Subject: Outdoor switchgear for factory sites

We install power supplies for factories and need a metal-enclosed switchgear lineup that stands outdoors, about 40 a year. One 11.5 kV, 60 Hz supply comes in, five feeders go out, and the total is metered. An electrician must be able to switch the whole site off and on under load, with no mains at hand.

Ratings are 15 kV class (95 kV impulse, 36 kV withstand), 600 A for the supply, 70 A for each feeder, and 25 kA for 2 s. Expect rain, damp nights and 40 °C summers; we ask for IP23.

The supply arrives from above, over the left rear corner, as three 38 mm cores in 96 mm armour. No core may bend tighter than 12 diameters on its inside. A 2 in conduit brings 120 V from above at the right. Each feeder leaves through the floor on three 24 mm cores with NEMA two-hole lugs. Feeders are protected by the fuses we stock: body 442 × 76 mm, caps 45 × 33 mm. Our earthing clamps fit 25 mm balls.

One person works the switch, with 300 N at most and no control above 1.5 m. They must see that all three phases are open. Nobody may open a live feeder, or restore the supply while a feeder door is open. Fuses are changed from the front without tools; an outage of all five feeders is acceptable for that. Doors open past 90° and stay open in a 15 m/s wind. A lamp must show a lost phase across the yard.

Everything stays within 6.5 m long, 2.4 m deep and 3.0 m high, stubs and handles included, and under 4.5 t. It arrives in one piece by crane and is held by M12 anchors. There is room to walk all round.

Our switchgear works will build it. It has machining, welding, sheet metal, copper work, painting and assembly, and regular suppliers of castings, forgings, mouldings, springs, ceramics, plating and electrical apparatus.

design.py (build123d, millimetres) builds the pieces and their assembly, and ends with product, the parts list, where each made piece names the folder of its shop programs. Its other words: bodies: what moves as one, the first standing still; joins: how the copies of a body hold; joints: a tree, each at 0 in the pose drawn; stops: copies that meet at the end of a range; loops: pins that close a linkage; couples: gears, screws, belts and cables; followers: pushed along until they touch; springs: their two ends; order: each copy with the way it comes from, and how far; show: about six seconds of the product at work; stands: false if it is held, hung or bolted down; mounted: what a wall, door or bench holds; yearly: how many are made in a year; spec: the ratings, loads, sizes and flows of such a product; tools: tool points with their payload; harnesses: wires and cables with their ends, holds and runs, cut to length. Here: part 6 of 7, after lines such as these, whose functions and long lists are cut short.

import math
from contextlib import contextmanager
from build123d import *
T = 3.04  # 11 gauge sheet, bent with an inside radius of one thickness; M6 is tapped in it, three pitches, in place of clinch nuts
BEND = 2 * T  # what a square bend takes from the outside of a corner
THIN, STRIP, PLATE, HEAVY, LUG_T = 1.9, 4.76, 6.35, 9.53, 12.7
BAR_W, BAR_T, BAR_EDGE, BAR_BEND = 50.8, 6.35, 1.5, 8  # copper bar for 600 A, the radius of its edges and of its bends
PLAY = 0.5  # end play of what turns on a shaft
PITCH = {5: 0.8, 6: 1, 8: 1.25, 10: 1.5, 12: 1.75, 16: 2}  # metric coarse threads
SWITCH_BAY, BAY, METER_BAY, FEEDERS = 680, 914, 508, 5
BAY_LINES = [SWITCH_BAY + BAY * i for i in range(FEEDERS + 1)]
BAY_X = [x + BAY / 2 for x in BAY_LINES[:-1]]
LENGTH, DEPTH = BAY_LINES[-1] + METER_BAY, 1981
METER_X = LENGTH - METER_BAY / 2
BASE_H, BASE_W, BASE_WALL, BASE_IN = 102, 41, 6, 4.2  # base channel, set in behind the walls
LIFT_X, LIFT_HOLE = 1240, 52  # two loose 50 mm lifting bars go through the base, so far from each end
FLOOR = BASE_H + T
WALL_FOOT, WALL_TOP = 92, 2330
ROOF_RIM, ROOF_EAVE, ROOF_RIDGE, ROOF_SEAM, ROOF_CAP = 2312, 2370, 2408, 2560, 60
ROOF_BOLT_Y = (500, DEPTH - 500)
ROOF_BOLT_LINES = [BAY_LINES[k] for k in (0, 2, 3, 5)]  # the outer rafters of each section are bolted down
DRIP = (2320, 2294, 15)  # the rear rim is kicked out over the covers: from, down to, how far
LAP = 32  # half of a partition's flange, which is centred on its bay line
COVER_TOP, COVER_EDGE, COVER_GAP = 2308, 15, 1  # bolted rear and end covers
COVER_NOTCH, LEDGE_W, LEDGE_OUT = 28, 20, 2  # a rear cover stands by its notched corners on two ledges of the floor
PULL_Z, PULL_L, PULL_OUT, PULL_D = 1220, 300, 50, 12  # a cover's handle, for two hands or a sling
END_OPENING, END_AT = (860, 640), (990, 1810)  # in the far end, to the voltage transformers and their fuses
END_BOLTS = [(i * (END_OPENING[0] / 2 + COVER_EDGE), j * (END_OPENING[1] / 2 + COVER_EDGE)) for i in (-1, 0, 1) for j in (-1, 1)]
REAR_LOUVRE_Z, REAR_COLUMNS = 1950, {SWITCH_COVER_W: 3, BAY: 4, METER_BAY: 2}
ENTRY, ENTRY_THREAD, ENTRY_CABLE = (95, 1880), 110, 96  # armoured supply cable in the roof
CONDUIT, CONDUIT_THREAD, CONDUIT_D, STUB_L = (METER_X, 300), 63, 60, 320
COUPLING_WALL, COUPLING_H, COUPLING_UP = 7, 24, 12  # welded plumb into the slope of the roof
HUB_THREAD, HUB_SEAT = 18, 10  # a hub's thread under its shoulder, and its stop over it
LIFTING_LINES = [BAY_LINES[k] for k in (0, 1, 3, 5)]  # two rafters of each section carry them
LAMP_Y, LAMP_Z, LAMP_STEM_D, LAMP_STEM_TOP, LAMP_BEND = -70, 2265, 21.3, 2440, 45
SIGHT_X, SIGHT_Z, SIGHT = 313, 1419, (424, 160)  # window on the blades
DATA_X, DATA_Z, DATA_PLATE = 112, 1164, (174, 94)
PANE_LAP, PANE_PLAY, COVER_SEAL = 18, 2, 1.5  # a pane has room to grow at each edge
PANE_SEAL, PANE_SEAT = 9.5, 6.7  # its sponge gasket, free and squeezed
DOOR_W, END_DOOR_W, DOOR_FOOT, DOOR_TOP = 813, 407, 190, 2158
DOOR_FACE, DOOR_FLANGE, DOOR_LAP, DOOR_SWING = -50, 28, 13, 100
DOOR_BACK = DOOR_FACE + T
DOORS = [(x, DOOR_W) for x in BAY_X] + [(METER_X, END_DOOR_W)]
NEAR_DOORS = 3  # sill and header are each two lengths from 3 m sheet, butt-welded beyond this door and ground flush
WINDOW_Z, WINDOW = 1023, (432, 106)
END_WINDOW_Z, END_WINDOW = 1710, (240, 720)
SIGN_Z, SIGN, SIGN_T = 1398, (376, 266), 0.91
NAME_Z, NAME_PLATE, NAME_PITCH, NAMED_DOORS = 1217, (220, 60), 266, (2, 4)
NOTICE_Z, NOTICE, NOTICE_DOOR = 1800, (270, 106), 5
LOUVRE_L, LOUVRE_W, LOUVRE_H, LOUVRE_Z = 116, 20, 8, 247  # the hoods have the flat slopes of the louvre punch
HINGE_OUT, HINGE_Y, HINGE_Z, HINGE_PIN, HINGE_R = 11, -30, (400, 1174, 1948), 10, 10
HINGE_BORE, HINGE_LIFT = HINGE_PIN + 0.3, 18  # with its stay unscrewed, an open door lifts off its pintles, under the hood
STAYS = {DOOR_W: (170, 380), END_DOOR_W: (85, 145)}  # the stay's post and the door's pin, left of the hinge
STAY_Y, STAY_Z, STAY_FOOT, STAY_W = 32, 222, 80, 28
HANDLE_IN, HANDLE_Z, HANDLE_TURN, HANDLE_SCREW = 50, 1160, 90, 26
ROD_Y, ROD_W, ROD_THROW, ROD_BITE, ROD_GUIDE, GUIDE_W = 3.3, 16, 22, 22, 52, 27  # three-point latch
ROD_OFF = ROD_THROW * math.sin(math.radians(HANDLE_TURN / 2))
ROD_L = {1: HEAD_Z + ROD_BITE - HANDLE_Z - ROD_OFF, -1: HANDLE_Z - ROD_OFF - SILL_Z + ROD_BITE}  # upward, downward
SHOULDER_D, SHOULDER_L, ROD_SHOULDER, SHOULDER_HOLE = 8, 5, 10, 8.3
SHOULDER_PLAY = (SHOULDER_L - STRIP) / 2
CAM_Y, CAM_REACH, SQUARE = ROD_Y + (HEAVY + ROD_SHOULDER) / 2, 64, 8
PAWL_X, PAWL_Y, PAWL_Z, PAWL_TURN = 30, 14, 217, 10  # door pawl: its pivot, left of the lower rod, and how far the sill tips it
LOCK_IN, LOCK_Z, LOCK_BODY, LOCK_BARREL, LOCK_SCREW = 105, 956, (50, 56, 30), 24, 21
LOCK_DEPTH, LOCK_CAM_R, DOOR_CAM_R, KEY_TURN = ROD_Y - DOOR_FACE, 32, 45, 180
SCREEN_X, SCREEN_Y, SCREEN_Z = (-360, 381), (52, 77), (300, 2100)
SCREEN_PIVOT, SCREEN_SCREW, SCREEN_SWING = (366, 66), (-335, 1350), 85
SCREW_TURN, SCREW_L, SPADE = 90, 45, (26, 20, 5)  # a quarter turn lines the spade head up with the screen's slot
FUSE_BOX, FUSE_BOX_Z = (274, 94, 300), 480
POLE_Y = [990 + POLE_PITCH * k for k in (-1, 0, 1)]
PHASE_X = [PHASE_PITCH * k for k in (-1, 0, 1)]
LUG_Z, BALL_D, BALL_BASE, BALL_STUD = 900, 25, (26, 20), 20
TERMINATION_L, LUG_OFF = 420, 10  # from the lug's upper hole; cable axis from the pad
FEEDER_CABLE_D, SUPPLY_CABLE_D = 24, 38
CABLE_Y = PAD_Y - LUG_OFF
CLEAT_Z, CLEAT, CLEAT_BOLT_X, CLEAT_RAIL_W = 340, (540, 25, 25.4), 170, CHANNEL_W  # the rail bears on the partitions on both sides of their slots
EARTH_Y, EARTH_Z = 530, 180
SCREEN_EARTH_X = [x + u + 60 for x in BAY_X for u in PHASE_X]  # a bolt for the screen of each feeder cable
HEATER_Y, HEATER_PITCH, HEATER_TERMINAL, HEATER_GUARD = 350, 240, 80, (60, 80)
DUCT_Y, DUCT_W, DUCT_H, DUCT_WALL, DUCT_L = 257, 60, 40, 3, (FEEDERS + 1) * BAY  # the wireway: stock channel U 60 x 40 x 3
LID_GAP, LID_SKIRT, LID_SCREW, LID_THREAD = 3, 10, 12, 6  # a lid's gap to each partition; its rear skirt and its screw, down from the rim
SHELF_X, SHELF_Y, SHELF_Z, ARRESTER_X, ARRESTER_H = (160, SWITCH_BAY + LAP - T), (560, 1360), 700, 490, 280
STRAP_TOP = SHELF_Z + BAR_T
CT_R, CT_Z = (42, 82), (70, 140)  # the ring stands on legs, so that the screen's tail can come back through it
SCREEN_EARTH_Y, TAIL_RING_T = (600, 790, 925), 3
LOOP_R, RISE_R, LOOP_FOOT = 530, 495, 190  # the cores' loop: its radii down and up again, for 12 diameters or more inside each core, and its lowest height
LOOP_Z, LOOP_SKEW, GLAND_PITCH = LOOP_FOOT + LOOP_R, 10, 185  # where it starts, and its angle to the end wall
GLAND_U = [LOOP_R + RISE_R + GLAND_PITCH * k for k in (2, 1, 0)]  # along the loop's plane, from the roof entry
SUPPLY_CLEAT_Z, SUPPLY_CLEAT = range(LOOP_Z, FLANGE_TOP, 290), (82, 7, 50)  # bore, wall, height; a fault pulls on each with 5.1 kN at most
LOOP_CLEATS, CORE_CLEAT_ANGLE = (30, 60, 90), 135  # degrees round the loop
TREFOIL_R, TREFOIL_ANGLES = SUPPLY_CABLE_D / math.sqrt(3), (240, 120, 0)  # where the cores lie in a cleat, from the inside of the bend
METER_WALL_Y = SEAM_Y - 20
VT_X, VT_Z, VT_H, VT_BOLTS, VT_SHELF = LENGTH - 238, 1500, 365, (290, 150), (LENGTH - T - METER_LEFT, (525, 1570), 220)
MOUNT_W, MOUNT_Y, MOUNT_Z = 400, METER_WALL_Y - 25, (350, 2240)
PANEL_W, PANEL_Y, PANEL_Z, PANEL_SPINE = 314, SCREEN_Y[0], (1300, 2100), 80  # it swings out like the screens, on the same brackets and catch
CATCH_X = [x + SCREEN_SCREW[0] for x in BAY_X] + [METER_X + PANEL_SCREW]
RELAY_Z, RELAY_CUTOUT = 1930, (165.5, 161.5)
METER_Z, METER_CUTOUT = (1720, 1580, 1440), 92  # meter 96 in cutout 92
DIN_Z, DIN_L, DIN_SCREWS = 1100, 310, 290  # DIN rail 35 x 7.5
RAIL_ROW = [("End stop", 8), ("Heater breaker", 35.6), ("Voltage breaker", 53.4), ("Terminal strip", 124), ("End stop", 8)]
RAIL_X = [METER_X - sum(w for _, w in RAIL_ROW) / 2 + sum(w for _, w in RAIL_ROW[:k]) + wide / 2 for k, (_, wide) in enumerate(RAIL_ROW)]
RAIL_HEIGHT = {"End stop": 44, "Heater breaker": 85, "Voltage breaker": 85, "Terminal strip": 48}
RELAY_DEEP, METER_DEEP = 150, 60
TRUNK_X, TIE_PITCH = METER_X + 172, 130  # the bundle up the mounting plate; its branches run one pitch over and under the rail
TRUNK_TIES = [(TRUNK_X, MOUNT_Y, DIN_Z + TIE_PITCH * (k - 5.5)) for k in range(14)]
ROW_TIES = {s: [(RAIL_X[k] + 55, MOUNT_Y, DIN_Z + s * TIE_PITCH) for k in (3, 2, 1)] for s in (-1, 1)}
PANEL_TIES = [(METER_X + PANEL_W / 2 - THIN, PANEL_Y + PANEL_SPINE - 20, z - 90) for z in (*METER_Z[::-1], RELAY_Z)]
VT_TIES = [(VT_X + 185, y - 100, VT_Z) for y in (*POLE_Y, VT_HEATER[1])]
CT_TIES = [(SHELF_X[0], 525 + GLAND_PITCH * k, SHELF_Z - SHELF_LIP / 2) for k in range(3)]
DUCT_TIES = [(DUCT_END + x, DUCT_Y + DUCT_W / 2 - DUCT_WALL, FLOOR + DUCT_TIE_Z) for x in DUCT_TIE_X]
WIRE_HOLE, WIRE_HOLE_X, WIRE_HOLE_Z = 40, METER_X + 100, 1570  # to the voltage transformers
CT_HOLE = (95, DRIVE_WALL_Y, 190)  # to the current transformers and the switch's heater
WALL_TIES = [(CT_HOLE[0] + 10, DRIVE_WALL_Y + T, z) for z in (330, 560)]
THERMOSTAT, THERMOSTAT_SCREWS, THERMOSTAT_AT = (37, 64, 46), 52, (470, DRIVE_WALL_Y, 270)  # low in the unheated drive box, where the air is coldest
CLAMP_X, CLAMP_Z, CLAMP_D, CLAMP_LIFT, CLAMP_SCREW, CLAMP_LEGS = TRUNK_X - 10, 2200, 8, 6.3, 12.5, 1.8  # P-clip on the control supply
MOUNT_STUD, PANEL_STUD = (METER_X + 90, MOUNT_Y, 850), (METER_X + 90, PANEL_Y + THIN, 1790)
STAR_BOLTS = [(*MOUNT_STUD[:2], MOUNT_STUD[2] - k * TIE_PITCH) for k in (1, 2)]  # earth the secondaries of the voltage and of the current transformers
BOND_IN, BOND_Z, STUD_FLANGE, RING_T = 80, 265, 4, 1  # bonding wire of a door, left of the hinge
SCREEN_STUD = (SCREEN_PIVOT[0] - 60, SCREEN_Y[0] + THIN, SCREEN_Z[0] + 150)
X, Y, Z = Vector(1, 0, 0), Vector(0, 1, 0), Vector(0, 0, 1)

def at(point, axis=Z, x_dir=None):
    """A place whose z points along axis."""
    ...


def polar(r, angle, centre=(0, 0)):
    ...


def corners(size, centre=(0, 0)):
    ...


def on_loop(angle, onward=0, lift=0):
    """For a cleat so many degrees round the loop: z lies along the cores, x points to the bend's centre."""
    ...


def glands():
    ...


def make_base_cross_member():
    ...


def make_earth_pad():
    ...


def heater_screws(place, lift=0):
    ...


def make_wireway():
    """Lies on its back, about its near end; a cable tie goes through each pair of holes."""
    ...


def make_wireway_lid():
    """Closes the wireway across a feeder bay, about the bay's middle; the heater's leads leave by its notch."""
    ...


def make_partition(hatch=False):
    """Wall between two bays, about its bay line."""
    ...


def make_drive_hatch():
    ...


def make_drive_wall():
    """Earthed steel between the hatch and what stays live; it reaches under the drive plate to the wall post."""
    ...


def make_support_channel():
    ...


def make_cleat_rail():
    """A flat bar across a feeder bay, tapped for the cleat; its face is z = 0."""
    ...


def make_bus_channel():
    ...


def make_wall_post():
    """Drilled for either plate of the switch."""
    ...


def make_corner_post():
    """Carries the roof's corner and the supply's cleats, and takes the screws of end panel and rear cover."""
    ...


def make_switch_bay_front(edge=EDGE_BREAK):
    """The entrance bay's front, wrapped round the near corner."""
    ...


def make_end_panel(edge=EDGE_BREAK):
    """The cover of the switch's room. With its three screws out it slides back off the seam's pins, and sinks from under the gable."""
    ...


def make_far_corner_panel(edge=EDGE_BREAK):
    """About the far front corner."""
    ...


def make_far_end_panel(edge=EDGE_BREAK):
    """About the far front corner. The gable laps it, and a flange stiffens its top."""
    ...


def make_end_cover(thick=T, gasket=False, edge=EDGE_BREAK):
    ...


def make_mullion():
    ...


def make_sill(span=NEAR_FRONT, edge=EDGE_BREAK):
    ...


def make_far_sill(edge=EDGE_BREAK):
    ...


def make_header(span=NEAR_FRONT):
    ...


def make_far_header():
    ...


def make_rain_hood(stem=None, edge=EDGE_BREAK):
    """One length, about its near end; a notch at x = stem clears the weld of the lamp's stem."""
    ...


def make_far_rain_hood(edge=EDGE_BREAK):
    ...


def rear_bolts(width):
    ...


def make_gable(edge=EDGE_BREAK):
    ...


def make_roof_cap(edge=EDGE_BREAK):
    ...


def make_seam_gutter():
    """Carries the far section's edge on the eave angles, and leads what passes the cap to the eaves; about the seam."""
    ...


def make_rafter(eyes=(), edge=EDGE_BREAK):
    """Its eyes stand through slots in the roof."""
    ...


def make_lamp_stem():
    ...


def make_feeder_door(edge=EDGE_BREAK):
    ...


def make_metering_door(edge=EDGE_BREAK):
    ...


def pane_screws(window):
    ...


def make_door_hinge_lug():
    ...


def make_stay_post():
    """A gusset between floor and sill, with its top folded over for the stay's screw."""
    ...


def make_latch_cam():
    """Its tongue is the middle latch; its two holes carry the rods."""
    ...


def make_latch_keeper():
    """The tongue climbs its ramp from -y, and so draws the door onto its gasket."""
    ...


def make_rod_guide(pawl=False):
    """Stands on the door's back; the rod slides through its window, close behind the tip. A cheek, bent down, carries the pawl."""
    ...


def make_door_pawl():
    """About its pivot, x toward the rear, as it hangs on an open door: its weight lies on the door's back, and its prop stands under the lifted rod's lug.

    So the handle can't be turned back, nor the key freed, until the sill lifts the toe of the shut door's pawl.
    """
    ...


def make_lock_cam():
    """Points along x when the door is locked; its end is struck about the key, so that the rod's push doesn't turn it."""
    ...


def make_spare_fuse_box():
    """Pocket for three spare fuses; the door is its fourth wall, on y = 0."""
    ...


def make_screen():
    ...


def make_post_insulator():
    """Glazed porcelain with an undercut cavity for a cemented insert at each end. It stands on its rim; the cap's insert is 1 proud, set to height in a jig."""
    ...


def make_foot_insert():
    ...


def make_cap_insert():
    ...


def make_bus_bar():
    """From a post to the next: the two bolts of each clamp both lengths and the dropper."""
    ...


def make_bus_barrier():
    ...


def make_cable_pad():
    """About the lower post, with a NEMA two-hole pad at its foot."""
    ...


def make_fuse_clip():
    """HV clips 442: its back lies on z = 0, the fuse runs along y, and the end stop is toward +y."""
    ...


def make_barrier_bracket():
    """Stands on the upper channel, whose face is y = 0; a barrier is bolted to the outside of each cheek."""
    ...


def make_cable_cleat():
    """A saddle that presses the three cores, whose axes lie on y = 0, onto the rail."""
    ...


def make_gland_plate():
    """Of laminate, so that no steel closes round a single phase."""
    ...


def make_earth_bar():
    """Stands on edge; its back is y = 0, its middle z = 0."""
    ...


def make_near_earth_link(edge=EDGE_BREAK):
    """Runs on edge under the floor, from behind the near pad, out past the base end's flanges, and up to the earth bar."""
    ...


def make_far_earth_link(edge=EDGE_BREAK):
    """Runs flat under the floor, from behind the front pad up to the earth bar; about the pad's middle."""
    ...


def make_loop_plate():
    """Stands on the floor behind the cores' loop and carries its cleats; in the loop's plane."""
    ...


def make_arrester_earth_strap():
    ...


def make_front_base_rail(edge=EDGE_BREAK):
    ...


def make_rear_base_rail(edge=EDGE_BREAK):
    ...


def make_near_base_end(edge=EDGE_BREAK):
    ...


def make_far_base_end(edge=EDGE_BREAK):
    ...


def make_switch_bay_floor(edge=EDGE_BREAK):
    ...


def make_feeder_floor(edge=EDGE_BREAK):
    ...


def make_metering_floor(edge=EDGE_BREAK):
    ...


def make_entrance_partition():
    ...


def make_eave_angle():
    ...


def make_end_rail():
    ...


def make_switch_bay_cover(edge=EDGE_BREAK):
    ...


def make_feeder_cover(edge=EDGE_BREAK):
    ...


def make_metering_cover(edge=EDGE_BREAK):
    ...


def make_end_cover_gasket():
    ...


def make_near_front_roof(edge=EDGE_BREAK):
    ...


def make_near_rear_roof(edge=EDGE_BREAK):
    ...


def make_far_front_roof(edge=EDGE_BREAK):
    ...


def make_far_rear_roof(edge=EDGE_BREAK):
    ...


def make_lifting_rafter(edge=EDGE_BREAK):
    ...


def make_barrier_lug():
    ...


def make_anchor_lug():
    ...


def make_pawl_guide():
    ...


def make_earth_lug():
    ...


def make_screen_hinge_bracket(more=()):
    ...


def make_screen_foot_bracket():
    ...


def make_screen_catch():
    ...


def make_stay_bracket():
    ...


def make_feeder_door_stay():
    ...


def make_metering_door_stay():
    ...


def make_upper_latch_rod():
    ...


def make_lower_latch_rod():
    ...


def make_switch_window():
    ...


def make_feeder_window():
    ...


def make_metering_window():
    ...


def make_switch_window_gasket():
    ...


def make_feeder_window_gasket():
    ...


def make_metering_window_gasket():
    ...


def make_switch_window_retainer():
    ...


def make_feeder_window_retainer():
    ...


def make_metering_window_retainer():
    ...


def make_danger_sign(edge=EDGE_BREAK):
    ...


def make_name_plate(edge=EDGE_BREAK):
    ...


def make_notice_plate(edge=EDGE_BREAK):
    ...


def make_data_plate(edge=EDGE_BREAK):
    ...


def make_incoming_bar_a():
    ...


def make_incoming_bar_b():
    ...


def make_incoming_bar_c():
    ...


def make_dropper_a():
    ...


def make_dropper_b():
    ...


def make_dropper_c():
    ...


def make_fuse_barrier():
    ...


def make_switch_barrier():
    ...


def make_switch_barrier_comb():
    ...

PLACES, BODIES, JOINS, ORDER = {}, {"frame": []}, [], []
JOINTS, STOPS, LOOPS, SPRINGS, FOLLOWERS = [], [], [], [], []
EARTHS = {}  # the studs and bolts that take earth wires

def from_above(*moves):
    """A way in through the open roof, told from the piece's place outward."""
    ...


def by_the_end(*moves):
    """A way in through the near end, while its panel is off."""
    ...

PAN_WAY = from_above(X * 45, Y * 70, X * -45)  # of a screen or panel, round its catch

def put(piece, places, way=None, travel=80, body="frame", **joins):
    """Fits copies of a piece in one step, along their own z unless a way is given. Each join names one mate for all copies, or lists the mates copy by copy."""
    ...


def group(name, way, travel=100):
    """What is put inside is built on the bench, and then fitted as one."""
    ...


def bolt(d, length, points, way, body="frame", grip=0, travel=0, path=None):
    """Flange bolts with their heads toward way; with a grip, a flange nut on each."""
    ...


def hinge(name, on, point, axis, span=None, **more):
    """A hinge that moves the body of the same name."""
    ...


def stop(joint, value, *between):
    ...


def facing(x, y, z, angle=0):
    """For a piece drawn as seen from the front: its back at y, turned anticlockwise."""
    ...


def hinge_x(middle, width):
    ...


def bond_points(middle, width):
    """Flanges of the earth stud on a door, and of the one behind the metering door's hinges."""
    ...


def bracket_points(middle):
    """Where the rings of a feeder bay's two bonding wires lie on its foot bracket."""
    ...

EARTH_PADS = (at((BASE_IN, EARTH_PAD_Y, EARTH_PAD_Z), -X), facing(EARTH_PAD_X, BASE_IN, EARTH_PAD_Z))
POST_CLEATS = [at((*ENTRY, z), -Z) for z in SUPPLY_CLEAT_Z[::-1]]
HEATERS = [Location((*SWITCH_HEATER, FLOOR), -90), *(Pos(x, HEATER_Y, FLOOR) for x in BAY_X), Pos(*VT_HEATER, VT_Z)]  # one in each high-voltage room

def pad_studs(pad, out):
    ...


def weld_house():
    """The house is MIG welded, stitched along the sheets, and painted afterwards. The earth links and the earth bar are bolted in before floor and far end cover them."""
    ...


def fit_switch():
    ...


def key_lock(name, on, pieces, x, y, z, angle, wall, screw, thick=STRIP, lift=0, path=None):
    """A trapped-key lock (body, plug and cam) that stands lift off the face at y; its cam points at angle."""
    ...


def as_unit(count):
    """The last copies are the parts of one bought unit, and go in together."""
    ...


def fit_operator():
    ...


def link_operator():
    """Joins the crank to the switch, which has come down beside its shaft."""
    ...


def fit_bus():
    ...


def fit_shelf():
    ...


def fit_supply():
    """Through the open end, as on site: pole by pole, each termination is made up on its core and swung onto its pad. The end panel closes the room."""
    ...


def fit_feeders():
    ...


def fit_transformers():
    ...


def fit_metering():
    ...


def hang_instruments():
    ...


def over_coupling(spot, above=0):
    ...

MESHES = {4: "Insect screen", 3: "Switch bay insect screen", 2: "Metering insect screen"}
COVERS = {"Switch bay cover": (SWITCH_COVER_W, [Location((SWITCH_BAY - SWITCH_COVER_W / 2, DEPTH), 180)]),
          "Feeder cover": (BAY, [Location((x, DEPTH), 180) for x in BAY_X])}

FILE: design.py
def close_house():
    for section, gable, far, hub, spot in (("Far", LENGTH, True, "Conduit", CONDUIT), ("Near", -T, False, "Armour", ENTRY)):
        with group(f"{section.lower()} roof", Z, 200):
            slope = put(f"{section} front roof", Pos())
            roof = (slope, put(f"{section} rear roof", Pos(), Y, weld=slope))
            put("Gable", Pos(gable, 0), X if far else -X, weld=roof)
            for x in (x for x in BAY_LINES if (x > ROOF_SEAM) == far):
                rafter = put("Lifting rafter" if x in LIFTING_LINES else "Rafter", Pos(x, 0), -Z, 200, weld=roof)
                if x in ROOF_BOLT_LINES:
                    put("Weld nut M10", [Pos(x, y, WALL_TOP + T) for y in ROOF_BOLT_Y], -X, weld=rafter)
            if far:
                put("Seam gutter", Pos(ROOF_SEAM, 0), -Z, 200, weld=roof)
            else:
                put("Roof cap", Pos(ROOF_SEAM, 0), weld=roof, glue=("Far front roof-1", "Far rear roof-1"))  # bedded in sealant on the far section
            put(hub + " coupling", Pos(over_coupling(spot, -COUPLING_H)), weld=roof[spot[1] > DEPTH / 2])
            put(hub + " hub", Pos(over_coupling(spot)))
    bolt(10, 20, [(x, y, WALL_TOP - T) for x in ROOF_BOLT_LINES for y in ROOF_BOLT_Y], -Z, path=[Z * -130, X * -80, Y * DEPTH])
    put("Cable armour", Pos(over_coupling(ENTRY, HUB_SEAT)), travel=120, press="Armour hub-1")
    put("Conduit", Pos(over_coupling(CONDUIT, HUB_SEAT)))
    put("Lamp base", Pos(METER_X, LAMP_Y, LAMP_STEM_TOP))
    put("Lamp globe", Pos(METER_X, LAMP_Y, LAMP_STEM_TOP))
    for piece, (width, places) in COVERS.items():  # tucked under the roof's lip and stood on the ledges, a cover stays put without its screws
        with group(piece.lower(), [Y * (T + LEDGE_OUT + PLAY), Z * (DRIP[1] - COVER_TOP - BEND), Y * 100]):
            covers = put(piece, places, Y)
            put("Cover handle", [place * facing(0, 0, PULL_Z) for place in places], weld=covers)
            put(MESHES[REAR_COLUMNS[width]], [place * Pos(0, T, REAR_LOUVRE_Z) for place in places], -Y, weld=covers)
        bolt(6, 12, [(place * Pos(p)).position for place in places for p in rear_bolts(width)], Y)
    opening = at((LENGTH, *END_AT), X)
    face = opening * Pos(0, 0, COVER_SEAL + T)
    with group("end cover", X):
        cover = put("End cover", opening * Pos(0, 0, COVER_SEAL))
        put("Cover handle", face * Pos(0, END_OPENING[1] / 3), weld=cover)
        put("End cover gasket", opening, -X, glue=cover)
        put("Danger sign", face, glue=cover)
    bolt(6, 12, [(face * Pos(*p)).position for p in END_BOLTS], X)
    for pad in EARTH_PADS:
        put("Earth pad", pad)
        put("Flange nut M12", [at(p, Plane(pad).z_dir) for p in pad_studs(pad, BAR_T)])
    for y, way, rail in ((BASE_IN, -Y, "Front base rail-1"), (DEPTH - BASE_IN, Y, "Rear base rail-1")):  # pushed in once the lifting bars are out
        put("Lifting hole plug", [at((x, y, BASE_H / 2), way) for x in (LIFT_X, LENGTH - LIFT_X)], press=rail)


def hang_pan(n, body, screw, x, zs):
    """Pivots and thumb screw of the screen or panel behind door n."""
    pivot, spot = (x, SCREEN_PIVOT[1]), (CATCH_X[n - 1], SCREEN_Y[0], SCREEN_SCREW[1])
    for z, way in ((zs[0], Z), (zs[1] + 1, -Z)):
        put("Shoulder screw", at((*pivot, z), way), from_above(way * 15, Y * 60))
    put("Thumb screw", facing(*spot), from_above(Y * -(SCREW_L + 2), Z * (zs[1] + 22 - SCREEN_SCREW[1]), Y * 120), body=screw)
    nut = put("Stop nut M8", at((spot[0], SCREEN_Y[1] + HEAVY + PITCH[8] * SCREW_TURN / 360, spot[2]), Y), travel=20, body=screw)  # keeps the screw captive
    stop(screw, SCREW_TURN, nut, f"Screen catch-{n}")
    opened = {**unlatched(n), f"door {n}": DOOR_SWING}
    JOINTS.append({"name": screw, "type": "screw", "on": "frame", "moves": screw, "at": spot, "axis": -Y, "pitch": PITCH[8], "range": [0, SCREW_TURN], "after": opened})
    hinge(body, "frame", (*pivot, zs[0]), Z, [0, SCREEN_SWING], after={**opened, screw: SCREW_TURN})  # swung clear of the opening; it has no stop but the jamb, a little further on


def hang_screen(n, x):
    body, spot = f"screen {n}", X * x + SCREEN_STUD
    with group(body, PAN_WAY):
        screen = put("Screen", Pos(x, 0), body=body)
        EARTHS[body] = put("Earth stud", at(spot, Y), body=body, weld=screen)
        put("Flange nut M6", at(spot + Y * (STUD_FLANGE + RING_T), Y), body=body)
    hang_pan(n, body, f"screen screw {n}", x + SCREEN_PIVOT[0], SCREEN_Z)
    for name, point, way in zip(("wall", "bracket"), bracket_points(x), (-Z, Z)):
        EARTHS[f"{name} {n}"], = bolt(6, 12, [point + way * RING_T], way, path=from_above(way * 20, Y * 80, X * -80))


def unlatched(n):
    return {**({f"door key {n}": KEY_TURN} if n <= FEEDERS else {}), f"handle {n}": HANDLE_TURN}


def fit_pawl(n, seat):
    name = f"door pawl {n}"
    pawl = put("Door pawl", at(seat - X * (STRIP + SHOULDER_PLAY), X) * Rot(0, 0, -PAWL_TURN), Y, body=name)
    put("Shoulder screw", at(seat, -X), travel=40, body=f"door {n}")
    hinge(name, f"door {n}", seat - X * SHOULDER_L / 2, X, [0, PAWL_TURN], after={**unlatched(n), f"door {n}": DOOR_SWING})
    stop(name, PAWL_TURN, pawl, f"Feeder door-{n}")
    FOLLOWERS.append({"joint": name, "between": [pawl, "Sill-1" if n <= NEAR_DOORS else "Far sill-1"], "toward": 1})


def hang_door(n, x, width):
    door, handle, stay = f"door {n}", f"handle {n}", f"stay {n}"
    feeder, spindle, axis = n <= FEEDERS, x - width / 2 + HANDLE_IN, hinge_x(x, width)
    kind, window_z = ("Feeder", WINDOW_Z) if feeder else ("Metering", END_WINDOW_Z)
    window = at((x, DOOR_BACK, window_z), Y, -X if feeder else X)  # the tall pane goes in from below
    eyes = {s: Vector(spindle - s * ROD_OFF, CAM_Y, HANDLE_Z + s * ROD_OFF) for s in ROD_L}
    guides = {s: Vector(eyes[s].X, ROD_Y + HEAVY / 2, eyes[s].Z + s * (ROD_L[s] - ROD_GUIDE)) for s in ROD_L}
    post, pin = (Vector(axis - u, STAY_Y, STAY_Z - SHOULDER_PLAY) for u in STAYS[width])
    bonds = bond_points(x, width)
    if not feeder:
        put("Flange nut M6", at(bonds[1] + Y * RING_T, Y), travel=120)
    link = put(f"{kind} door stay", Location(post + Z * SHOULDER_PLAY, 180), travel=20, body=stay)
    put("Stay screw", Pos(post), travel=18)
    with group(door, {"turn": {"at": (axis, HINGE_Y, 0), "axis": Z, "angle": 90}, "path": [Z * HINGE_LIFT, Y * -150]}):
        pan = put(f"{kind} door", Pos(x, 0), body=door)
        put("Door hinge lug", [Location((axis, HINGE_Y, z), 180) for z in HINGE_Z], X, body=door, weld=pan)
        for piece, p in zip(("Rod guide", "Pawl guide" if feeder else "Rod guide"), guides.values()):
            put(piece, Pos(p.X, 0, p.Z - STRIP / 2), Y, body=door, weld=pan)
        put("Stay bracket", Location(pin - Z * PLATE, -90), Y, body=door, weld=pan)
        put(f"{kind} window retainer", window, body=door, weld=pan)
        EARTHS[door] = put("Earth stud", at(bonds[0] - Y * STUD_FLANGE, Y), body=door, weld=pan)
        put("Flange nut M6", at(bonds[0] + Y * RING_T, Y), body=door)
        if feeder:
            put("Insect screen", Pos(x, DOOR_BACK, LOUVRE_Z), Y, body=door, weld=pan)
            put("Spare fuse box", Pos(x, DOOR_BACK, FUSE_BOX_Z), Y, body=door, weld=pan)
        put(f"{kind} door gasket", at((x, DOOR_BACK, (DOOR_FOOT + DOOR_TOP) / 2), Y), [Y * 30, Z * -5, Y * 80], body=door, glue=pan)
        if feeder:
            fit_pawl(n, Vector(eyes[-1].X - PAWL_X, PAWL_Y, PAWL_Z))
            put("Danger sign", facing(x, DOOR_FACE, SIGN_Z), body=door, glue=pan)
        if n in NAMED_DOORS:
            put("Name plate", [facing(x + s * NAME_PITCH / 2, DOOR_FACE, NAME_Z) for s in (-1, 1)], body=door, glue=pan)
        if n == NOTICE_DOOR:
            put("Notice plate", facing(x, DOOR_FACE, NOTICE_Z), body=door, glue=pan)
        glaze(kind, WINDOW if feeder else END_WINDOW, window, pan, door)
        if not feeder:
            bolt(5, 10, [(window * Pos(p)).position for p in pane_screws(END_WINDOW)], Y, door)
        put("Handle base", facing(spindle, DOOR_FACE, HANDLE_Z), body=door)
        put("Door handle", facing(spindle, DOOR_FACE, HANDLE_Z), body=handle)
        as_unit(2)
        bolt(6, 12, [(spindle, DOOR_BACK, HANDLE_Z + s * HANDLE_SCREW) for s in (-1, 1)], Y, door)
    for s, name in ((1, "upper"), (-1, "lower")):  # latch and lock are fitted with the door open
        rod = f"{name} rod {n}"
        put(f"{name.title()} latch rod", facing(eyes[s].X, ROD_Y + HEAVY, eyes[s].Z, s * 90), from_above(Z * -s * (ROD_GUIDE + STRIP), Y * 58), body=rod)
        hinge(rod, handle, eyes[s], Y)
        LOOPS.append({"between": [rod, door], "type": "slot", "at": guides[s], "axis": Y, "along": Z})  # the rod slides and rocks in its guide's window
    put("Latch cam", facing(spindle, CAM_Y + PLATE, HANDLE_Z), from_above(Y * 50), body=handle)
    for s, eye in eyes.items():
        put("Rod screw", at(eye, -Y), from_above(Y * -19, Z * s * 40, X * s * 25, Y * 115), body=handle)
    put("Cam screw", at((spindle, CAM_Y + PLATE, HANDLE_Z), Y), from_above(Y * 48), body=handle)
    if feeder:
        key_lock(f"door key {n}", door, ("Lock body", "Door key plug", "Lock cam"), x - width / 2 + LOCK_IN, DOOR_FACE, LOCK_Z, -90, T, 12)
        hinge(f"door key {n}", door, (x - width / 2 + LOCK_IN, DOOR_FACE, LOCK_Z), -Y, [0, KEY_TURN])  # the raised hook traps the key while the handle is open
    runner = put("Stay screw", Pos(pin), from_above(Z * 18, Y * 300), body=door)
    hinge(door, "frame", (axis, HINGE_Y, HINGE_Z[1]), Z, [0, DOOR_SWING], after=unlatched(n))
    hinge(handle, door, (spindle, DOOR_FACE, HANDLE_Z), -Y, [0, HANDLE_TURN], **({"after": {f"door key {n}": KEY_TURN}} if feeder else {}))  # its stops are inside its base
    hinge(stay, "frame", post, Z)
    LOOPS.append({"between": [stay, door], "type": "slot", "at": pin + Z * SHOULDER_L / 2, "axis": Z, "along": X})
    stop(door, DOOR_SWING, runner, link)


def glaze(kind, size, window, sheet, body="frame", way=(Y * 80, )):
    """The pane slides into its retainer; the gasket, wet with sealant, is then worked in before it, and presses it against the frame."""
    path = [Plane(window).y_dir * (size[1] + 4 * PANE_LAP), *way]
    pane = put(f"{kind} window", window * Pos(0, 0, PANE_SEAT), path, body=body)
    put(f"{kind} window gasket", window, path, body=body, glue=(sheet, pane))


def close_wireway():
    top = FLOOR + DUCT_H
    for x in BAY_X:  # the lids are lifted again to lay the wires
        put("Wireway lid", Pos(x, DUCT_Y, top), {"turn": {"at": (x + LAP + LID_GAP - BAY / 2, DUCT_Y, top), "axis": -Y, "angle": 30}, "path": from_above(X * 30)})
    bolt(LID_THREAD, 12, [(x, DUCT_Y - DUCT_W / 2 - THIN, top - LID_SCREW) for x in BAY_X], -Y)


def lay_out():
    weld_house()
    glaze("Switch", SIGHT, PLACES["Switch window retainer"][0], "Switch bay front-1", way=from_above(Y * 80))
    put("Data plate", facing(DATA_X, 0, DATA_Z), glue="Switch bay front-1")
    for places, way in ((HEATERS[:1], by_the_end(Z * 15)), (HEATERS[1:], None)):
        put("Heater", places, way)
        bolt(6, 12, [p for place in places for p in heater_screws(place, 1.5)], Z, path=way)
    put("Thermostat", facing(*THERMOSTAT_AT))
    bolt(5, 10, [Vector(THERMOSTAT_AT) + (s * THERMOSTAT_SCREWS / 2, -2, 0) for s in (-1, 1)], -Y)
    fit_shelf()
    close_wireway()
    fit_operator()
    fit_switch()
    link_operator()
    fit_bus()
    fit_transformers()
    fit_feeders()
    fit_metering()
    for n, (x, width) in enumerate(DOORS, 1):
        hang_door(n, x, width)
    for n, x in enumerate(BAY_X, 1):
        hang_screen(n, x)
    hang_instruments()
    close_house()
    fit_supply()


def copies(piece, shape):
    return [place * shape for place in PLACES[piece]]


lay_out()

# ================================================================ wiring
# Supply, 11.5 kV (15 kV class), 600 A: three wire-screened cores from the roof gland, cleated in trefoil, round a loop of 13 diameters and through the current transformers to the switch's jaw pads.
# Feeders, 11.5 kV, 70 A each on fuses of 100 A: three cores from the fuses' pads, through cleat and gland plate, into the floor.
# Control supply, 120 V 6 A, from the roof conduit to the two-pole breaker. Behind it: the thermostat and seven heaters of 66 W,
#   chained along the wireway; the alarm relay, 15 W, whose contact lights the 8 W beacon through its stem.
# Voltage transformers, 120 V, through the three-pole 2 A breaker to the meters and the relay; their star point is earthed on the mounting plate.
# Current transformers, 5 A, along the wireway and over the terminal strip to the meters, each with its own return; these are bridged on the strip, and earthed there too.
# Each clamp of the terminal strip takes one wire; what shares a net lies on bridged terminals.
# Earth: the bar runs through all bays, with a copper link to each outside pad; it takes the feeders' screens, and the strap of the arresters and the supply's screens.
#   Each voltage transformer's primary neutral has its own strap to the welded shelf. Each door and screen is bonded to the frame beside its hinges, the instrument panel through its loop.
RATED_AMPS, FEEDER_AMPS = 600, 70


def end(on, by, point, out, row=None, pitch=None):
    return {**({"on": on} if on else {}), "by": by, "at": point, "out": out, **({"row": row} if row else {}), **({"pitch": pitch} if pitch else {})}


def terminated(on, point, out=-Z):
    """The bared core goes into the termination's shear-bolt lug."""
    return end(on, "screw", point, out)


def power_cable(net, mm2, d, amps, start, finish, pin=1):
    return {"kind": f"1x{mm2} screened XLPE cable", "d": d, "from": start, "to": finish, "cores": [[net, str(pin), "1", "black", amps]]}


def supply_harness(k):
    """One core, from the roof to its jaw."""
    p, lug, (u, v) = "ABC"[k], PLACES["Supply termination"][k], polar(TREFOIL_R, TREFOIL_ANGLES[k])
    aside, grip, holds, run = (on_loop(0) * Pos(u, v)).position - on_loop(0).position, glands()[k] + Z * 16, {}, ["roof"]
    roof = over_coupling(ENTRY, 48) + aside

    def lead(length, piece, n, point):
        holds[f"{piece} {n + 1}"] = {"by": f"{piece}-{n + 1}", "at": point, "along": Plane(PLACES[piece][n]).z_dir}
        run.extend([round(length + 0.1, 1), f"{piece} {n + 1}"])

    def bend(r, degrees):
        """Between two holds, in each of which the core lies straight for one diameter."""
        return SUPPLY_CABLE_D + math.radians(degrees) * (r - SUPPLY_CABLE_D / 2 / math.tan(math.radians(degrees / 2)))

    for n, place in enumerate(POST_CLEATS):
        lead(SUPPLY_CLEAT_Z.step if n else roof.Z - place.position.Z, "Supply cleat", n, place.position + aside)
    for n, (before, angle) in enumerate(zip((0, *LOOP_CLEATS), LOOP_CLEATS), len(POST_CLEATS)):
        lead(bend(LOOP_R - u, angle - before), "Supply cleat", n, (on_loop(angle) * Pos(u, v)).position)
    if u < 0:
        lead(GLAND_PITCH, "Twin cleat", 0, (PLACES["Twin cleat"][0] * Pos(0, v)).position)
    lead(max(GLAND_U[k] - GLAND_U[1], 0) + bend(RISE_R, CORE_CLEAT_ANGLE - 90), "Core cleat", k, PLACES["Core cleat"][k].position)
    lead(bend(RISE_R, 180 - CORE_CLEAT_ANGLE) + grip.Z - LOOP_FOOT - u - RISE_R, "Cable gland", k, grip)
    return {"name": f"Supply core {p}", "after": f"Supply termination-{k + 1}",
            "ends": {"roof": end(None, "open", roof, -Z), "jaw": terminated(f"Supply termination-{k + 1}", (lug * Pos(0, -TERMINATION_L, LUG_OFF)).position, -Plane(lug).y_dir)},
            "holds": holds, "runs": [[*run, (454, 489, 548)[k], "jaw"]], "cables": [power_cable(p, 380, SUPPLY_CABLE_D, RATED_AMPS, "roof", "jaw")]}


def feeder_harness(n, k):
    x, p, top, foot = BAY_X[n] + PHASE_X[k], "ABC"[k], LUG_Z - TERMINATION_L, 20
    return {"name": f"Feeder cable {n + 1}{p}",
            "ends": {"pad": terminated(f"Feeder termination-{3 * n + k + 1}", (x, CABLE_Y, top)), "floor": end(None, "open", (x, CABLE_Y, foot), Z)},
            "holds": {"cleat": {"by": f"Cable cleat-{n + 1}", "at": (x, CABLE_Y, CLEAT_Z), "along": Z}},
            "runs": [["pad", top - CLEAT_Z - 3, "cleat", CLEAT_Z - foot, "floor"]],
            "cables": [power_cable(f"{p}{n + 1}", 50, FEEDER_CABLE_D, FEEDER_AMPS, "pad", "floor")]}


def screen_harness(name, mm2, tail, lug, *run):
    """A screen's tail leaves the foot of its termination, and is earthed under a bolt of its own."""
    return {"name": f"{name} screen", "ends": {"tail": tail, "lug": lug}, "runs": [{"via": ["tail", *run, "lug"], "dressed": len(run) > 1}], "wires": [["PE", "tail.1", "lug.1", f"{mm2} mm2 flex green-yellow"]]}


def feeder_screen(n, k):
    tail = end(f"Feeder termination-{3 * n + k + 1}", "lead", (BAY_X[n] + PHASE_X[k], CABLE_Y - FEEDER_CABLE_D / 2 - 7, LUG_Z - TERMINATION_L + 25), -Y)
    lug = end(EARTHS["feeder"][3 * n + k], "ring M6", (SCREEN_EARTH_X[3 * n + k], EARTH_Y - BAR_T, EARTH_Z), Z, -Y)
    return screen_harness(f"Feeder {n + 1}{'ABC'[k]}", 10, tail, lug, 370)


def supply_screen(k):
    """Ahead of all fuses, it bears 25 kA for 0.16 s. It goes back through the current transformer, so that what flows in the screen isn't measured."""
    gland, place, window = glands()[k], PLACES["Supply termination"][k], (SUPPLY_CABLE_D / 2 + CT_R[0]) / 2
    tail = end(f"Supply termination-{k + 1}", "lead", (place * Pos(0, 10 - TERMINATION_L, LUG_OFF + SUPPLY_CABLE_D / 2 + 7)).position, (X - Plane(place).y_dir * 2).normalized())
    lug = end(EARTHS["supply"][k], "ring M10", (ARRESTER_X, SCREEN_EARTH_Y[k], STRAP_TOP), -X, Z)
    return screen_harness(f"Supply {'ABC'[k]}", 70, tail, lug, (585, 655, 725)[k], *(gland + (window, 0, z) for z in CT_Z[::-1]), gland + (55, 45, 25))


def bond_harness(name, moving, fixed, *run):
    return {"name": name, "ends": {"leaf": moving, "wall": fixed}, "runs": [["leaf", *run, "wall"]], "wires": [["PE", "leaf.1", "wall.1", "6 mm2 flex green-yellow"]]}


def door_bond(n):
    door, wall = bond_points(*DOORS[n - 1])
    fixed = (bracket_points(BAY_X[n - 1])[0], -X, -Z) if n <= FEEDERS else (wall, -X, Y)
    return bond_harness(f"Door bond {n}", end(EARTHS[f"door {n}"], "ring M6", door, -X, Y), end(EARTHS[f"wall {n}"], "ring M6", *fixed), 280)


def screen_bond(n):
    x = BAY_X[n - 1]
    return bond_harness(f"Screen bond {n}", end(EARTHS[f"screen {n}"], "ring M6", X * x + SCREEN_STUD + Y * STUD_FLANGE, -Z, Y),
                        end(EARTHS[f"bracket {n}"], "ring M6", bracket_points(x)[1], Y, Z), 290, (x + SCREEN_PIVOT[0], SCREEN_PIVOT[1] + 65, SCREEN_Z[0] + 30))


def neutral_strap(k):
    screw, (x, y) = EARTHS["neutral"][k], corners(VT_BOLTS, (VT_X, POLE_Y[k]))[-1]
    terminal = end(f"Voltage transformer-{k + 1}", "screw", (VT_X + 120, POLE_Y[k] + 40, VT_Z + 100), X)
    return {**bond_harness(f"Primary neutral {'ABC'[k]}", terminal, end(screw, "ring M8", (x, y, VT_Z + 6), X, Z), 145), "after": screw}


def ties(prefix, on, points, way, along, lift, thick=()):
    """Cable ties through the slots of a copy; the bundle's middle stands lift off the face, and half as far again at the ties where it is thick."""
    return {f"{prefix}{k}": {"tie": on, "at": Vector(p) + way * lift * (1.5 if k in thick else 1), "along": along} for k, p in enumerate(points)}


def tied_run(prefix, points, first=0):
    """Straight from tie to tie."""
    return [f"{prefix}{first}", *(item for k in range(first + 1, len(points)) for item in (round(math.dist(*points[k - 1:k + 1])) + 1, f"{prefix}{k}"))]

def control_harness():
    rail_x = {piece: x for (piece, _), x in zip(RAIL_ROW, RAIL_X)}
    heaters, last = range(len(HEATERS)), len(DUCT_TIES) - 1

    def on_rail(piece, hand, pitch, aside=0):
        return end(f"{piece}-1", "ferrule", (rail_x[piece] + aside * pitch, MOUNT_Y - 25, DIN_Z + hand * RAIL_HEIGHT[piece] / 2), Z * hand, X, pitch)

    def chain(net, size, amps, *pins):
        return [[net, a, b, size, amps] for a, b in zip(pins, pins[1:])]

    def strip(net, size, amps, row, first, *pins):
        """To bridged terminals, from the first onward."""
        return [[net, f"{row}.{k}", pin, size, amps] for k, pin in enumerate(pins, first)]

    ends = {"conduit": end(None, "open", over_coupling(CONDUIT, 48), -Z),
            "lamp": end("Lamp base-1", "screw", (METER_X, LAMP_Y, LAMP_STEM_TOP), -Z, X, 5),
            "q1in": on_rail("Heater breaker", 1, 17.8), "q1out": on_rail("Heater breaker", -1, 17.8),
            "stat": end("Thermostat-1", "ferrule", Vector(THERMOSTAT_AT) - (0, 20, THERMOSTAT[1] / 2), -Z, X, 12),
            "q2in": on_rail("Voltage breaker", 1, 17.8), "q2out": on_rail("Voltage breaker", -1, 17.8),
            "xup": on_rail("Terminal strip", 1, 6.2), "xlow": on_rail("Terminal strip", -1, 6.2), "feed": on_rail("Terminal strip", -1, 6.2, 8),  # the feed lies on terminals 18 and 19
            "earth": end(EARTHS["plate"], "ring M6", Vector(MOUNT_STUD) - Y * STUD_FLANGE, X, -Y),
            "bond": end(EARTHS["panel"], "ring M6", Vector(PANEL_STUD) + Y * STUD_FLANGE, -Z, Y),
            "relay": end("Alarm relay-1", "ferrule", (METER_X + 45, PANEL_Y + RELAY_DEEP, RELAY_Z), Y, Z, 8),
            **{f"m{k}": end(f"Panel meter-{k + 1}", "ferrule", (METER_X + 30, PANEL_Y + METER_DEEP, z), Y, Z, 8) for k, z in enumerate(METER_Z)},
            **{f"vt{k}": end(f"Voltage transformer-{k + 1}", "ferrule", (VT_X + 150, y, VT_Z + 35), X, Y, 16) for k, y in enumerate(POLE_Y)},
            **{f"ct{k}": end(f"Current transformer-{k + 1}", "ferrule", p + (-24, CT_R[1] + 8, CT_Z[0] + 25), -X, Z, 12) for k, p in enumerate(glands())},
            **{f"star{k}": end(EARTHS["star"][k], "ring M6", p, X, -Y) for k, p in enumerate(STAR_BOLTS)},
            **{f"h{k}": end(f"Heater-{k + 1}", "ferrule", (p * Pos(HEATER_TERMINAL, -HEATER_GUARD[0] / 2, 66)).position, -Plane(p).y_dir, Plane(p).x_dir, 8) for k, p in enumerate(HEATERS)}}
    holds = {**ties("t", "Mounting plate-1", TRUNK_TIES, -Y, Z, 7, (7, 8)), **ties("p", "Instrument panel-1", PANEL_TIES, -X, Z, 9),
             **ties("high", "Mounting plate-1", ROW_TIES[1], -Y, X, 6, (0,)), **ties("low", "Mounting plate-1", ROW_TIES[-1], -Y, X, 6, (0,)),
             **ties("v", "Transformer shelf-1", VT_TIES, Z, Y, 6), **ties("c", "Cable shelf-1", CT_TIES, -X, Y, 6), **ties("d", "Wireway-1", DUCT_TIES, -Y, X, 8),
             **ties("w", "Drive wall-1", WALL_TIES, Y, Z, 6),
             "clamp": {"by": "Supply clamp-1", "at": (CLAMP_X, MOUNT_Y - CLAMP_LIFT, CLAMP_Z), "along": Z}}
    tied = [*(tied_run(*row) for row in (("t", TRUNK_TIES[:5]), ("t", TRUNK_TIES, 5), ("p", PANEL_TIES), ("high", ROW_TIES[1]), ("low", ROW_TIES[-1]),
                                         ("v", VT_TIES), ("c", CT_TIES), ("d", DUCT_TIES))),
            ["t0", 520, (TRUNK_X - 30, DUCT_Y + 40, FLOOR + 110), f"d{last}"], ["t7", 115, "high0"], ["t5", 115, "low0"], ["t4", 115, "low0"],
            ["t8", 420, *((WIRE_HOLE_X, y, WIRE_HOLE_Z) for y in (MOUNT_Y - 15, METER_WALL_Y + 20)), "v0"],
            ["d0", 550, (CT_HOLE[0] + 70, DUCT_Y + 20, FLOOR + 60), *(Vector(CT_HOLE) + (5, y, 5) for y in (-15, 20)), "w0"], tied_run("w", WALL_TIES), ["w1", 185, "c0"],
            ["p3", 220, "relay"], *([f"p{2 - k}", 185, f"m{k}"] for k in range(3)),
            *([f"c{k}", length, (SHELF_X[0] - 8, p.Y + CT_R[1], SHELF_Z + 30), f"ct{k}"] for k, (p, length) in enumerate(zip(glands(), (280, 245, 215))))]
    sleeved = [["conduit", 380, (*CONDUIT, WALL_TOP), "clamp", 130, "t13"],
               *([f"d{2 * k}", 145, (x + HEATER_TERMINAL, DUCT_Y + DUCT_W / 4, FLOOR + DUCT_H), f"h{k}"] for k, x in enumerate(BAY_X, 1)),
               ["d0", 585, (CT_HOLE[0] + 60, DUCT_Y, FLOOR + 50), *(Vector(CT_HOLE) + (-6, y, -5) for y in (-15, 20)), "h0"],
               ["d0", 275, (THERMOSTAT_AT[0] - 30, DUCT_Y + DUCT_W / 4, FLOOR + DUCT_H), "stat"], ["v3", 165, f"h{heaters[-1]}"]]
    runs = [*({"via": via, "cover": "ties"} for via in tied), *({"via": via, "cover": "sleeve"} for via in sleeved),
            {"via": ["t8", 580, (TRUNK_X - 10, (MOUNT_Y + PANEL_Y) / 2, PANEL_Z[0] - 90), "p0"], "cover": "spiral"},  # the loop that lets the panel swing
            ["t13", 785, (METER_X, 60, LAMP_Z), (METER_X, -20, LAMP_Z), (METER_X, LAMP_Y, LAMP_Z + LAMP_BEND), "lamp"],
            ["high0", 135, "xup"], ["high1", 115, "q2in"], ["high2", 115, "q1in"],
            ["low0", 135, "xlow"], ["low1", 150, "feed"], ["low1", 120, "q2out"], ["low2", 115, "q1out"], ["t4", 105, "earth"], ["t3", 105, "star0"], ["t2", 105, "star1"], ["p2", 180, "bond"],
            *([f"v{k}", 130, f"vt{k}"] for k in range(3))]
    wires = [*chain("L", "AWG14 black", 6, "conduit.1", "q1in.1"), *chain("N", "AWG14 white", 6, "conduit.2", "q1in.2"),
             *strip("PE", "AWG14 green", 0, "xup", 1, "conduit.3", "relay.8", "lamp.3"), *strip("PE", "AWG12 green", 0, "xlow", 1, "earth.1", "bond.1"),
             *strip("IN", "AWG12 grey", 5, "xlow", 7, "ct0.2", "ct1.2", "ct2.2"), *strip("IN", "AWG12 grey", 5, "xup", 7, "m0.4", "m1.4", "m2.4"), *strip("IN>PE", "AWG12 green", 0, "xlow", 10, "star1.1"),
             *strip("VN", "AWG14 grey", 0.2, "xup", 11, "vt0.2", "vt1.2", "vt2.2"), *strip("VN>PE", "AWG12 green", 0, "xlow", 11, "star0.1"),
             *chain("VN", "AWG16 grey", 0.2, "xup.14", "m2.2", "m1.2", "m0.2", "relay.7"),
             *chain("L1", "AWG14 black", 4.1, "q1out.1", "feed.2"), *strip("L1", "AWG14 black", 3.9, "xlow", 20, "stat.1"), *strip("L1", "AWG14 black", 0.2, "xup", 20, "relay.1"),
             *chain("HEAT", "AWG14 silicone black", 3.9, "stat.2", *(f"h{k}.1" for k in heaters[:-1]), "xlow.15"), *strip("HEAT", "AWG14 silicone black", 0.6, "xup", 15, f"h{heaters[-1]}.1"),
             *chain("N1", "AWG14 white", 4.1, "q1out.2", "feed.1"), *strip("N1", "AWG14 white", 0.2, "xup", 16, "relay.2", "lamp.2"),
             *chain("N1", "AWG14 silicone white", 3.3, "xlow.17", *(f"h{k}.2" for k in heaters[-2::-1])), *strip("N1", "AWG14 silicone white", 0.6, "xup", 18, f"h{heaters[-1]}.2"),
             *chain("ALARM", "AWG14 red", 0.1, "relay.3", "lamp.1")]
    for k, p in enumerate("ABC"):
        wires += chain(f"V{p}", "AWG14 grey", 0.2, f"vt{k}.1", f"q2in.{k + 1}") + chain(f"V{p}1", "AWG16 grey", 0.2, f"q2out.{k + 1}", f"m{k}.1", f"relay.{k + 4}")
        wires += chain(f"I{p}", "AWG12 grey", 5, f"ct{k}.1", f"xlow.{k + 4}") + chain(f"I{p}", "AWG12 grey", 5, f"xup.{k + 4}", f"m{k}.3")
    return {"name": "Control wiring", "after": "Lamp globe-1", "ends": ends, "holds": holds, "runs": runs, "wires": wires}


if __name__ == "__main__":
    assembly = Compound(children=[
        *copies("Front base rail", make_front_base_rail()),  # Front base rail
        *copies("Rear base rail", make_rear_base_rail()),  # Rear base rail
        *copies("Near base end", make_near_base_end()),  # Near base end
        *copies("Far base end", make_far_base_end()),  # Far base end
        *copies("Base cross member", make_base_cross_member()),  # Base cross member
        *copies("Earth pad", make_earth_pad()),  # Earth pad
        *copies("Switch bay floor", make_switch_bay_floor()),  # Switch bay floor
        *copies("Feeder floor", make_feeder_floor()),  # Feeder floor
        *copies("Metering floor", make_metering_floor()),  # Metering floor
        *copies("Wireway", make_wireway()),  # Wireway
        *copies("Wireway lid", make_wireway_lid()),  # Wireway lid
        *copies("Entrance partition", make_entrance_partition()),  # Entrance partition
        *copies("Drive hatch", make_drive_hatch()),  # Drive hatch
        *copies("Drive wall", make_drive_wall()),  # Drive wall
        *copies("Partition", make_partition()),  # Partition
        *copies("Support channel", make_support_channel()),  # Support channel
        *copies("Cleat rail", make_cleat_rail()),  # Cleat rail
        *copies("Bus channel", make_bus_channel()),  # Bus channel
        *copies("Eave angle", make_eave_angle()),  # Eave angle
        *copies("Wall post", make_wall_post()),  # Wall post
        *copies("Switch bay front", make_switch_bay_front()),  # Switch bay front
        *copies("End panel", make_end_panel()),  # End panel
        *copies("Far corner panel", make_far_corner_panel()),  # Far corner panel
        *copies("Far end panel", make_far_end_panel()),  # Far end panel
        *copies("Mullion", make_mullion()),  # Mullion
        *copies("Sill", make_sill()),  # Sill
        *copies("Far sill", make_far_sill()),  # Far sill
        *copies("Header", make_header()),  # Header
        *copies("Far header", make_far_header()),  # Far header
        *copies("Rain hood", make_rain_hood()),  # Rain hood
        *copies("Far rain hood", make_far_rain_hood()),  # Far rain hood
        *copies("Switch bay cover", make_switch_bay_cover()),  # Switch bay cover
        *copies("Feeder cover", make_feeder_cover()),  # Feeder cover
        *copies("Metering cover", make_metering_cover()),  # Metering cover
        *copies("End cover", make_end_cover()),  # End cover
        *copies("End cover gasket", make_end_cover_gasket()),  # End cover gasket
        *copies("Near front roof", make_near_front_roof()),  # Near front roof
        *copies("Near rear roof", make_near_rear_roof()),  # Near rear roof
        *copies("Far front roof", make_far_front_roof()),  # Far front roof
        *copies("Far rear roof", make_far_rear_roof()),  # Far rear roof
        *copies("Gable", make_gable()),  # Gable
        *copies("Roof cap", make_roof_cap()),  # Roof cap
        *copies("Seam gutter", make_seam_gutter()),  # Seam gutter
        *copies("Rafter", make_rafter()),  # Rafter
        *copies("Lifting rafter", make_lifting_rafter()),  # Lifting rafter
        *copies("Lamp stem", make_lamp_stem()),  # Lamp stem
        *copies("Barrier lug", make_barrier_lug()),  # Barrier lug
        *copies("Anchor lug", make_anchor_lug()),  # Anchor lug
        *copies("Loop plate", make_loop_plate()),  # Loop plate
        *copies("Corner post", make_corner_post()),  # Corner post
        *copies("End rail", make_end_rail()),  # End rail
        *copies("Earth lug", make_earth_lug()),  # Earth lug
        *copies("Screen hinge bracket", make_screen_hinge_bracket()),  # Screen hinge bracket
        *copies("Screen foot bracket", make_screen_foot_bracket()),  # Screen foot bracket
        *copies("Screen catch", make_screen_catch()),  # Screen catch
        *copies("Stay post", make_stay_post()),  # Stay post
        *copies("Latch keeper", make_latch_keeper()),  # Latch keeper
        *copies("Door hinge lug", make_door_hinge_lug()),  # Door hinge lug
        *copies("Feeder door", make_feeder_door()),  # Feeder door
        *copies("Metering door", make_metering_door()),  # Metering door
        *copies("Rod guide", make_rod_guide()),  # Rod guide
        *copies("Pawl guide", make_pawl_guide()),  # Pawl guide
        *copies("Stay bracket", make_stay_bracket()),  # Stay bracket
        *copies("Spare fuse box", make_spare_fuse_box()),  # Spare fuse box
        *copies("Feeder door stay", make_feeder_door_stay()),  # Feeder door stay
        *copies("Metering door stay", make_metering_door_stay()),  # Metering door stay
        *copies("Latch cam", make_latch_cam()),  # Latch cam
        *copies("Upper latch rod", make_upper_latch_rod()),  # Upper latch rod
        *copies("Lower latch rod", make_lower_latch_rod()),  # Lower latch rod
        *copies("Lock cam", make_lock_cam()),  # Lock cam
        *copies("Door pawl", make_door_pawl()),  # Door pawl
        *copies("Screen", make_screen()),  # Screen
        *copies("Switch window", make_switch_window()),  # Switch window
        *copies("Feeder window", make_feeder_window()),  # Feeder window
        *copies("Metering window", make_metering_window()),  # Metering window
        *copies("Switch window gasket", make_switch_window_gasket()),  # Switch window gasket
        *copies("Feeder window gasket", make_feeder_window_gasket()),  # Feeder window gasket
        *copies("Metering window gasket", make_metering_window_gasket()),  # Metering window gasket
        *copies("Switch window retainer", make_switch_window_retainer()),  # Switch window retainer
        *copies("Feeder window retainer", make_feeder_window_retainer()),  # Feeder window retainer
        *copies("Metering window retainer", make_metering_window_retainer()),  # Metering window retainer
        *copies("Danger sign", make_danger_sign()),  # Danger sign
        *copies("Name plate", make_name_plate()),  # Name plate
        *copies("Notice plate", make_notice_plate()),  # Notice plate
        *copies("Data plate", make_data_plate()),  # Data plate
        *copies("Post insulator", make_post_insulator()),  # Post insulator
        *copies("Foot insert", make_foot_insert()),  # Foot insert
        *copies("Cap insert", make_cap_insert()),  # Cap insert
        *copies("Incoming bar A", make_incoming_bar_a()),  # Incoming bar A
        *copies("Incoming bar B", make_incoming_bar_b()),  # Incoming bar B
        *copies("Incoming bar C", make_incoming_bar_c()),  # Incoming bar C
        *copies("Bus bar", make_bus_bar()),  # Bus bar
        *copies("Bus barrier", make_bus_barrier()),  # Bus barrier
        *copies("Dropper A", make_dropper_a()),  # Dropper A
        *copies("Dropper B", make_dropper_b()),  # Dropper B
        *copies("Dropper C", make_dropper_c()),  # Dropper C
        *copies("Cable pad", make_cable_pad()),  # Cable pad
        *copies("Fuse clip", make_fuse_clip()),  # Fuse clip
        *copies("Fuse barrier", make_fuse_barrier()),  # Fuse barrier
        *copies("Switch barrier", make_switch_barrier()),  # Switch barrier
        *copies("Barrier bracket", make_barrier_bracket()),  # Barrier bracket
        *copies("Switch barrier comb", make_switch_barrier_comb()),  # Switch barrier comb
        *copies("Cable cleat", make_cable_cleat()),  # Cable cleat
        *copies("Gland plate", make_gland_plate()),  # Gland plate
        *copies("Earth bar", make_earth_bar()),  # Earth bar
        *copies("Near earth link", make_near_earth_link()),  # Near earth link
        *copies("Far earth link", make_far_earth_link()),  # Far earth link
        *copies("Arrester earth strap", make_arrester_earth_strap()),  # Arrester earth strap
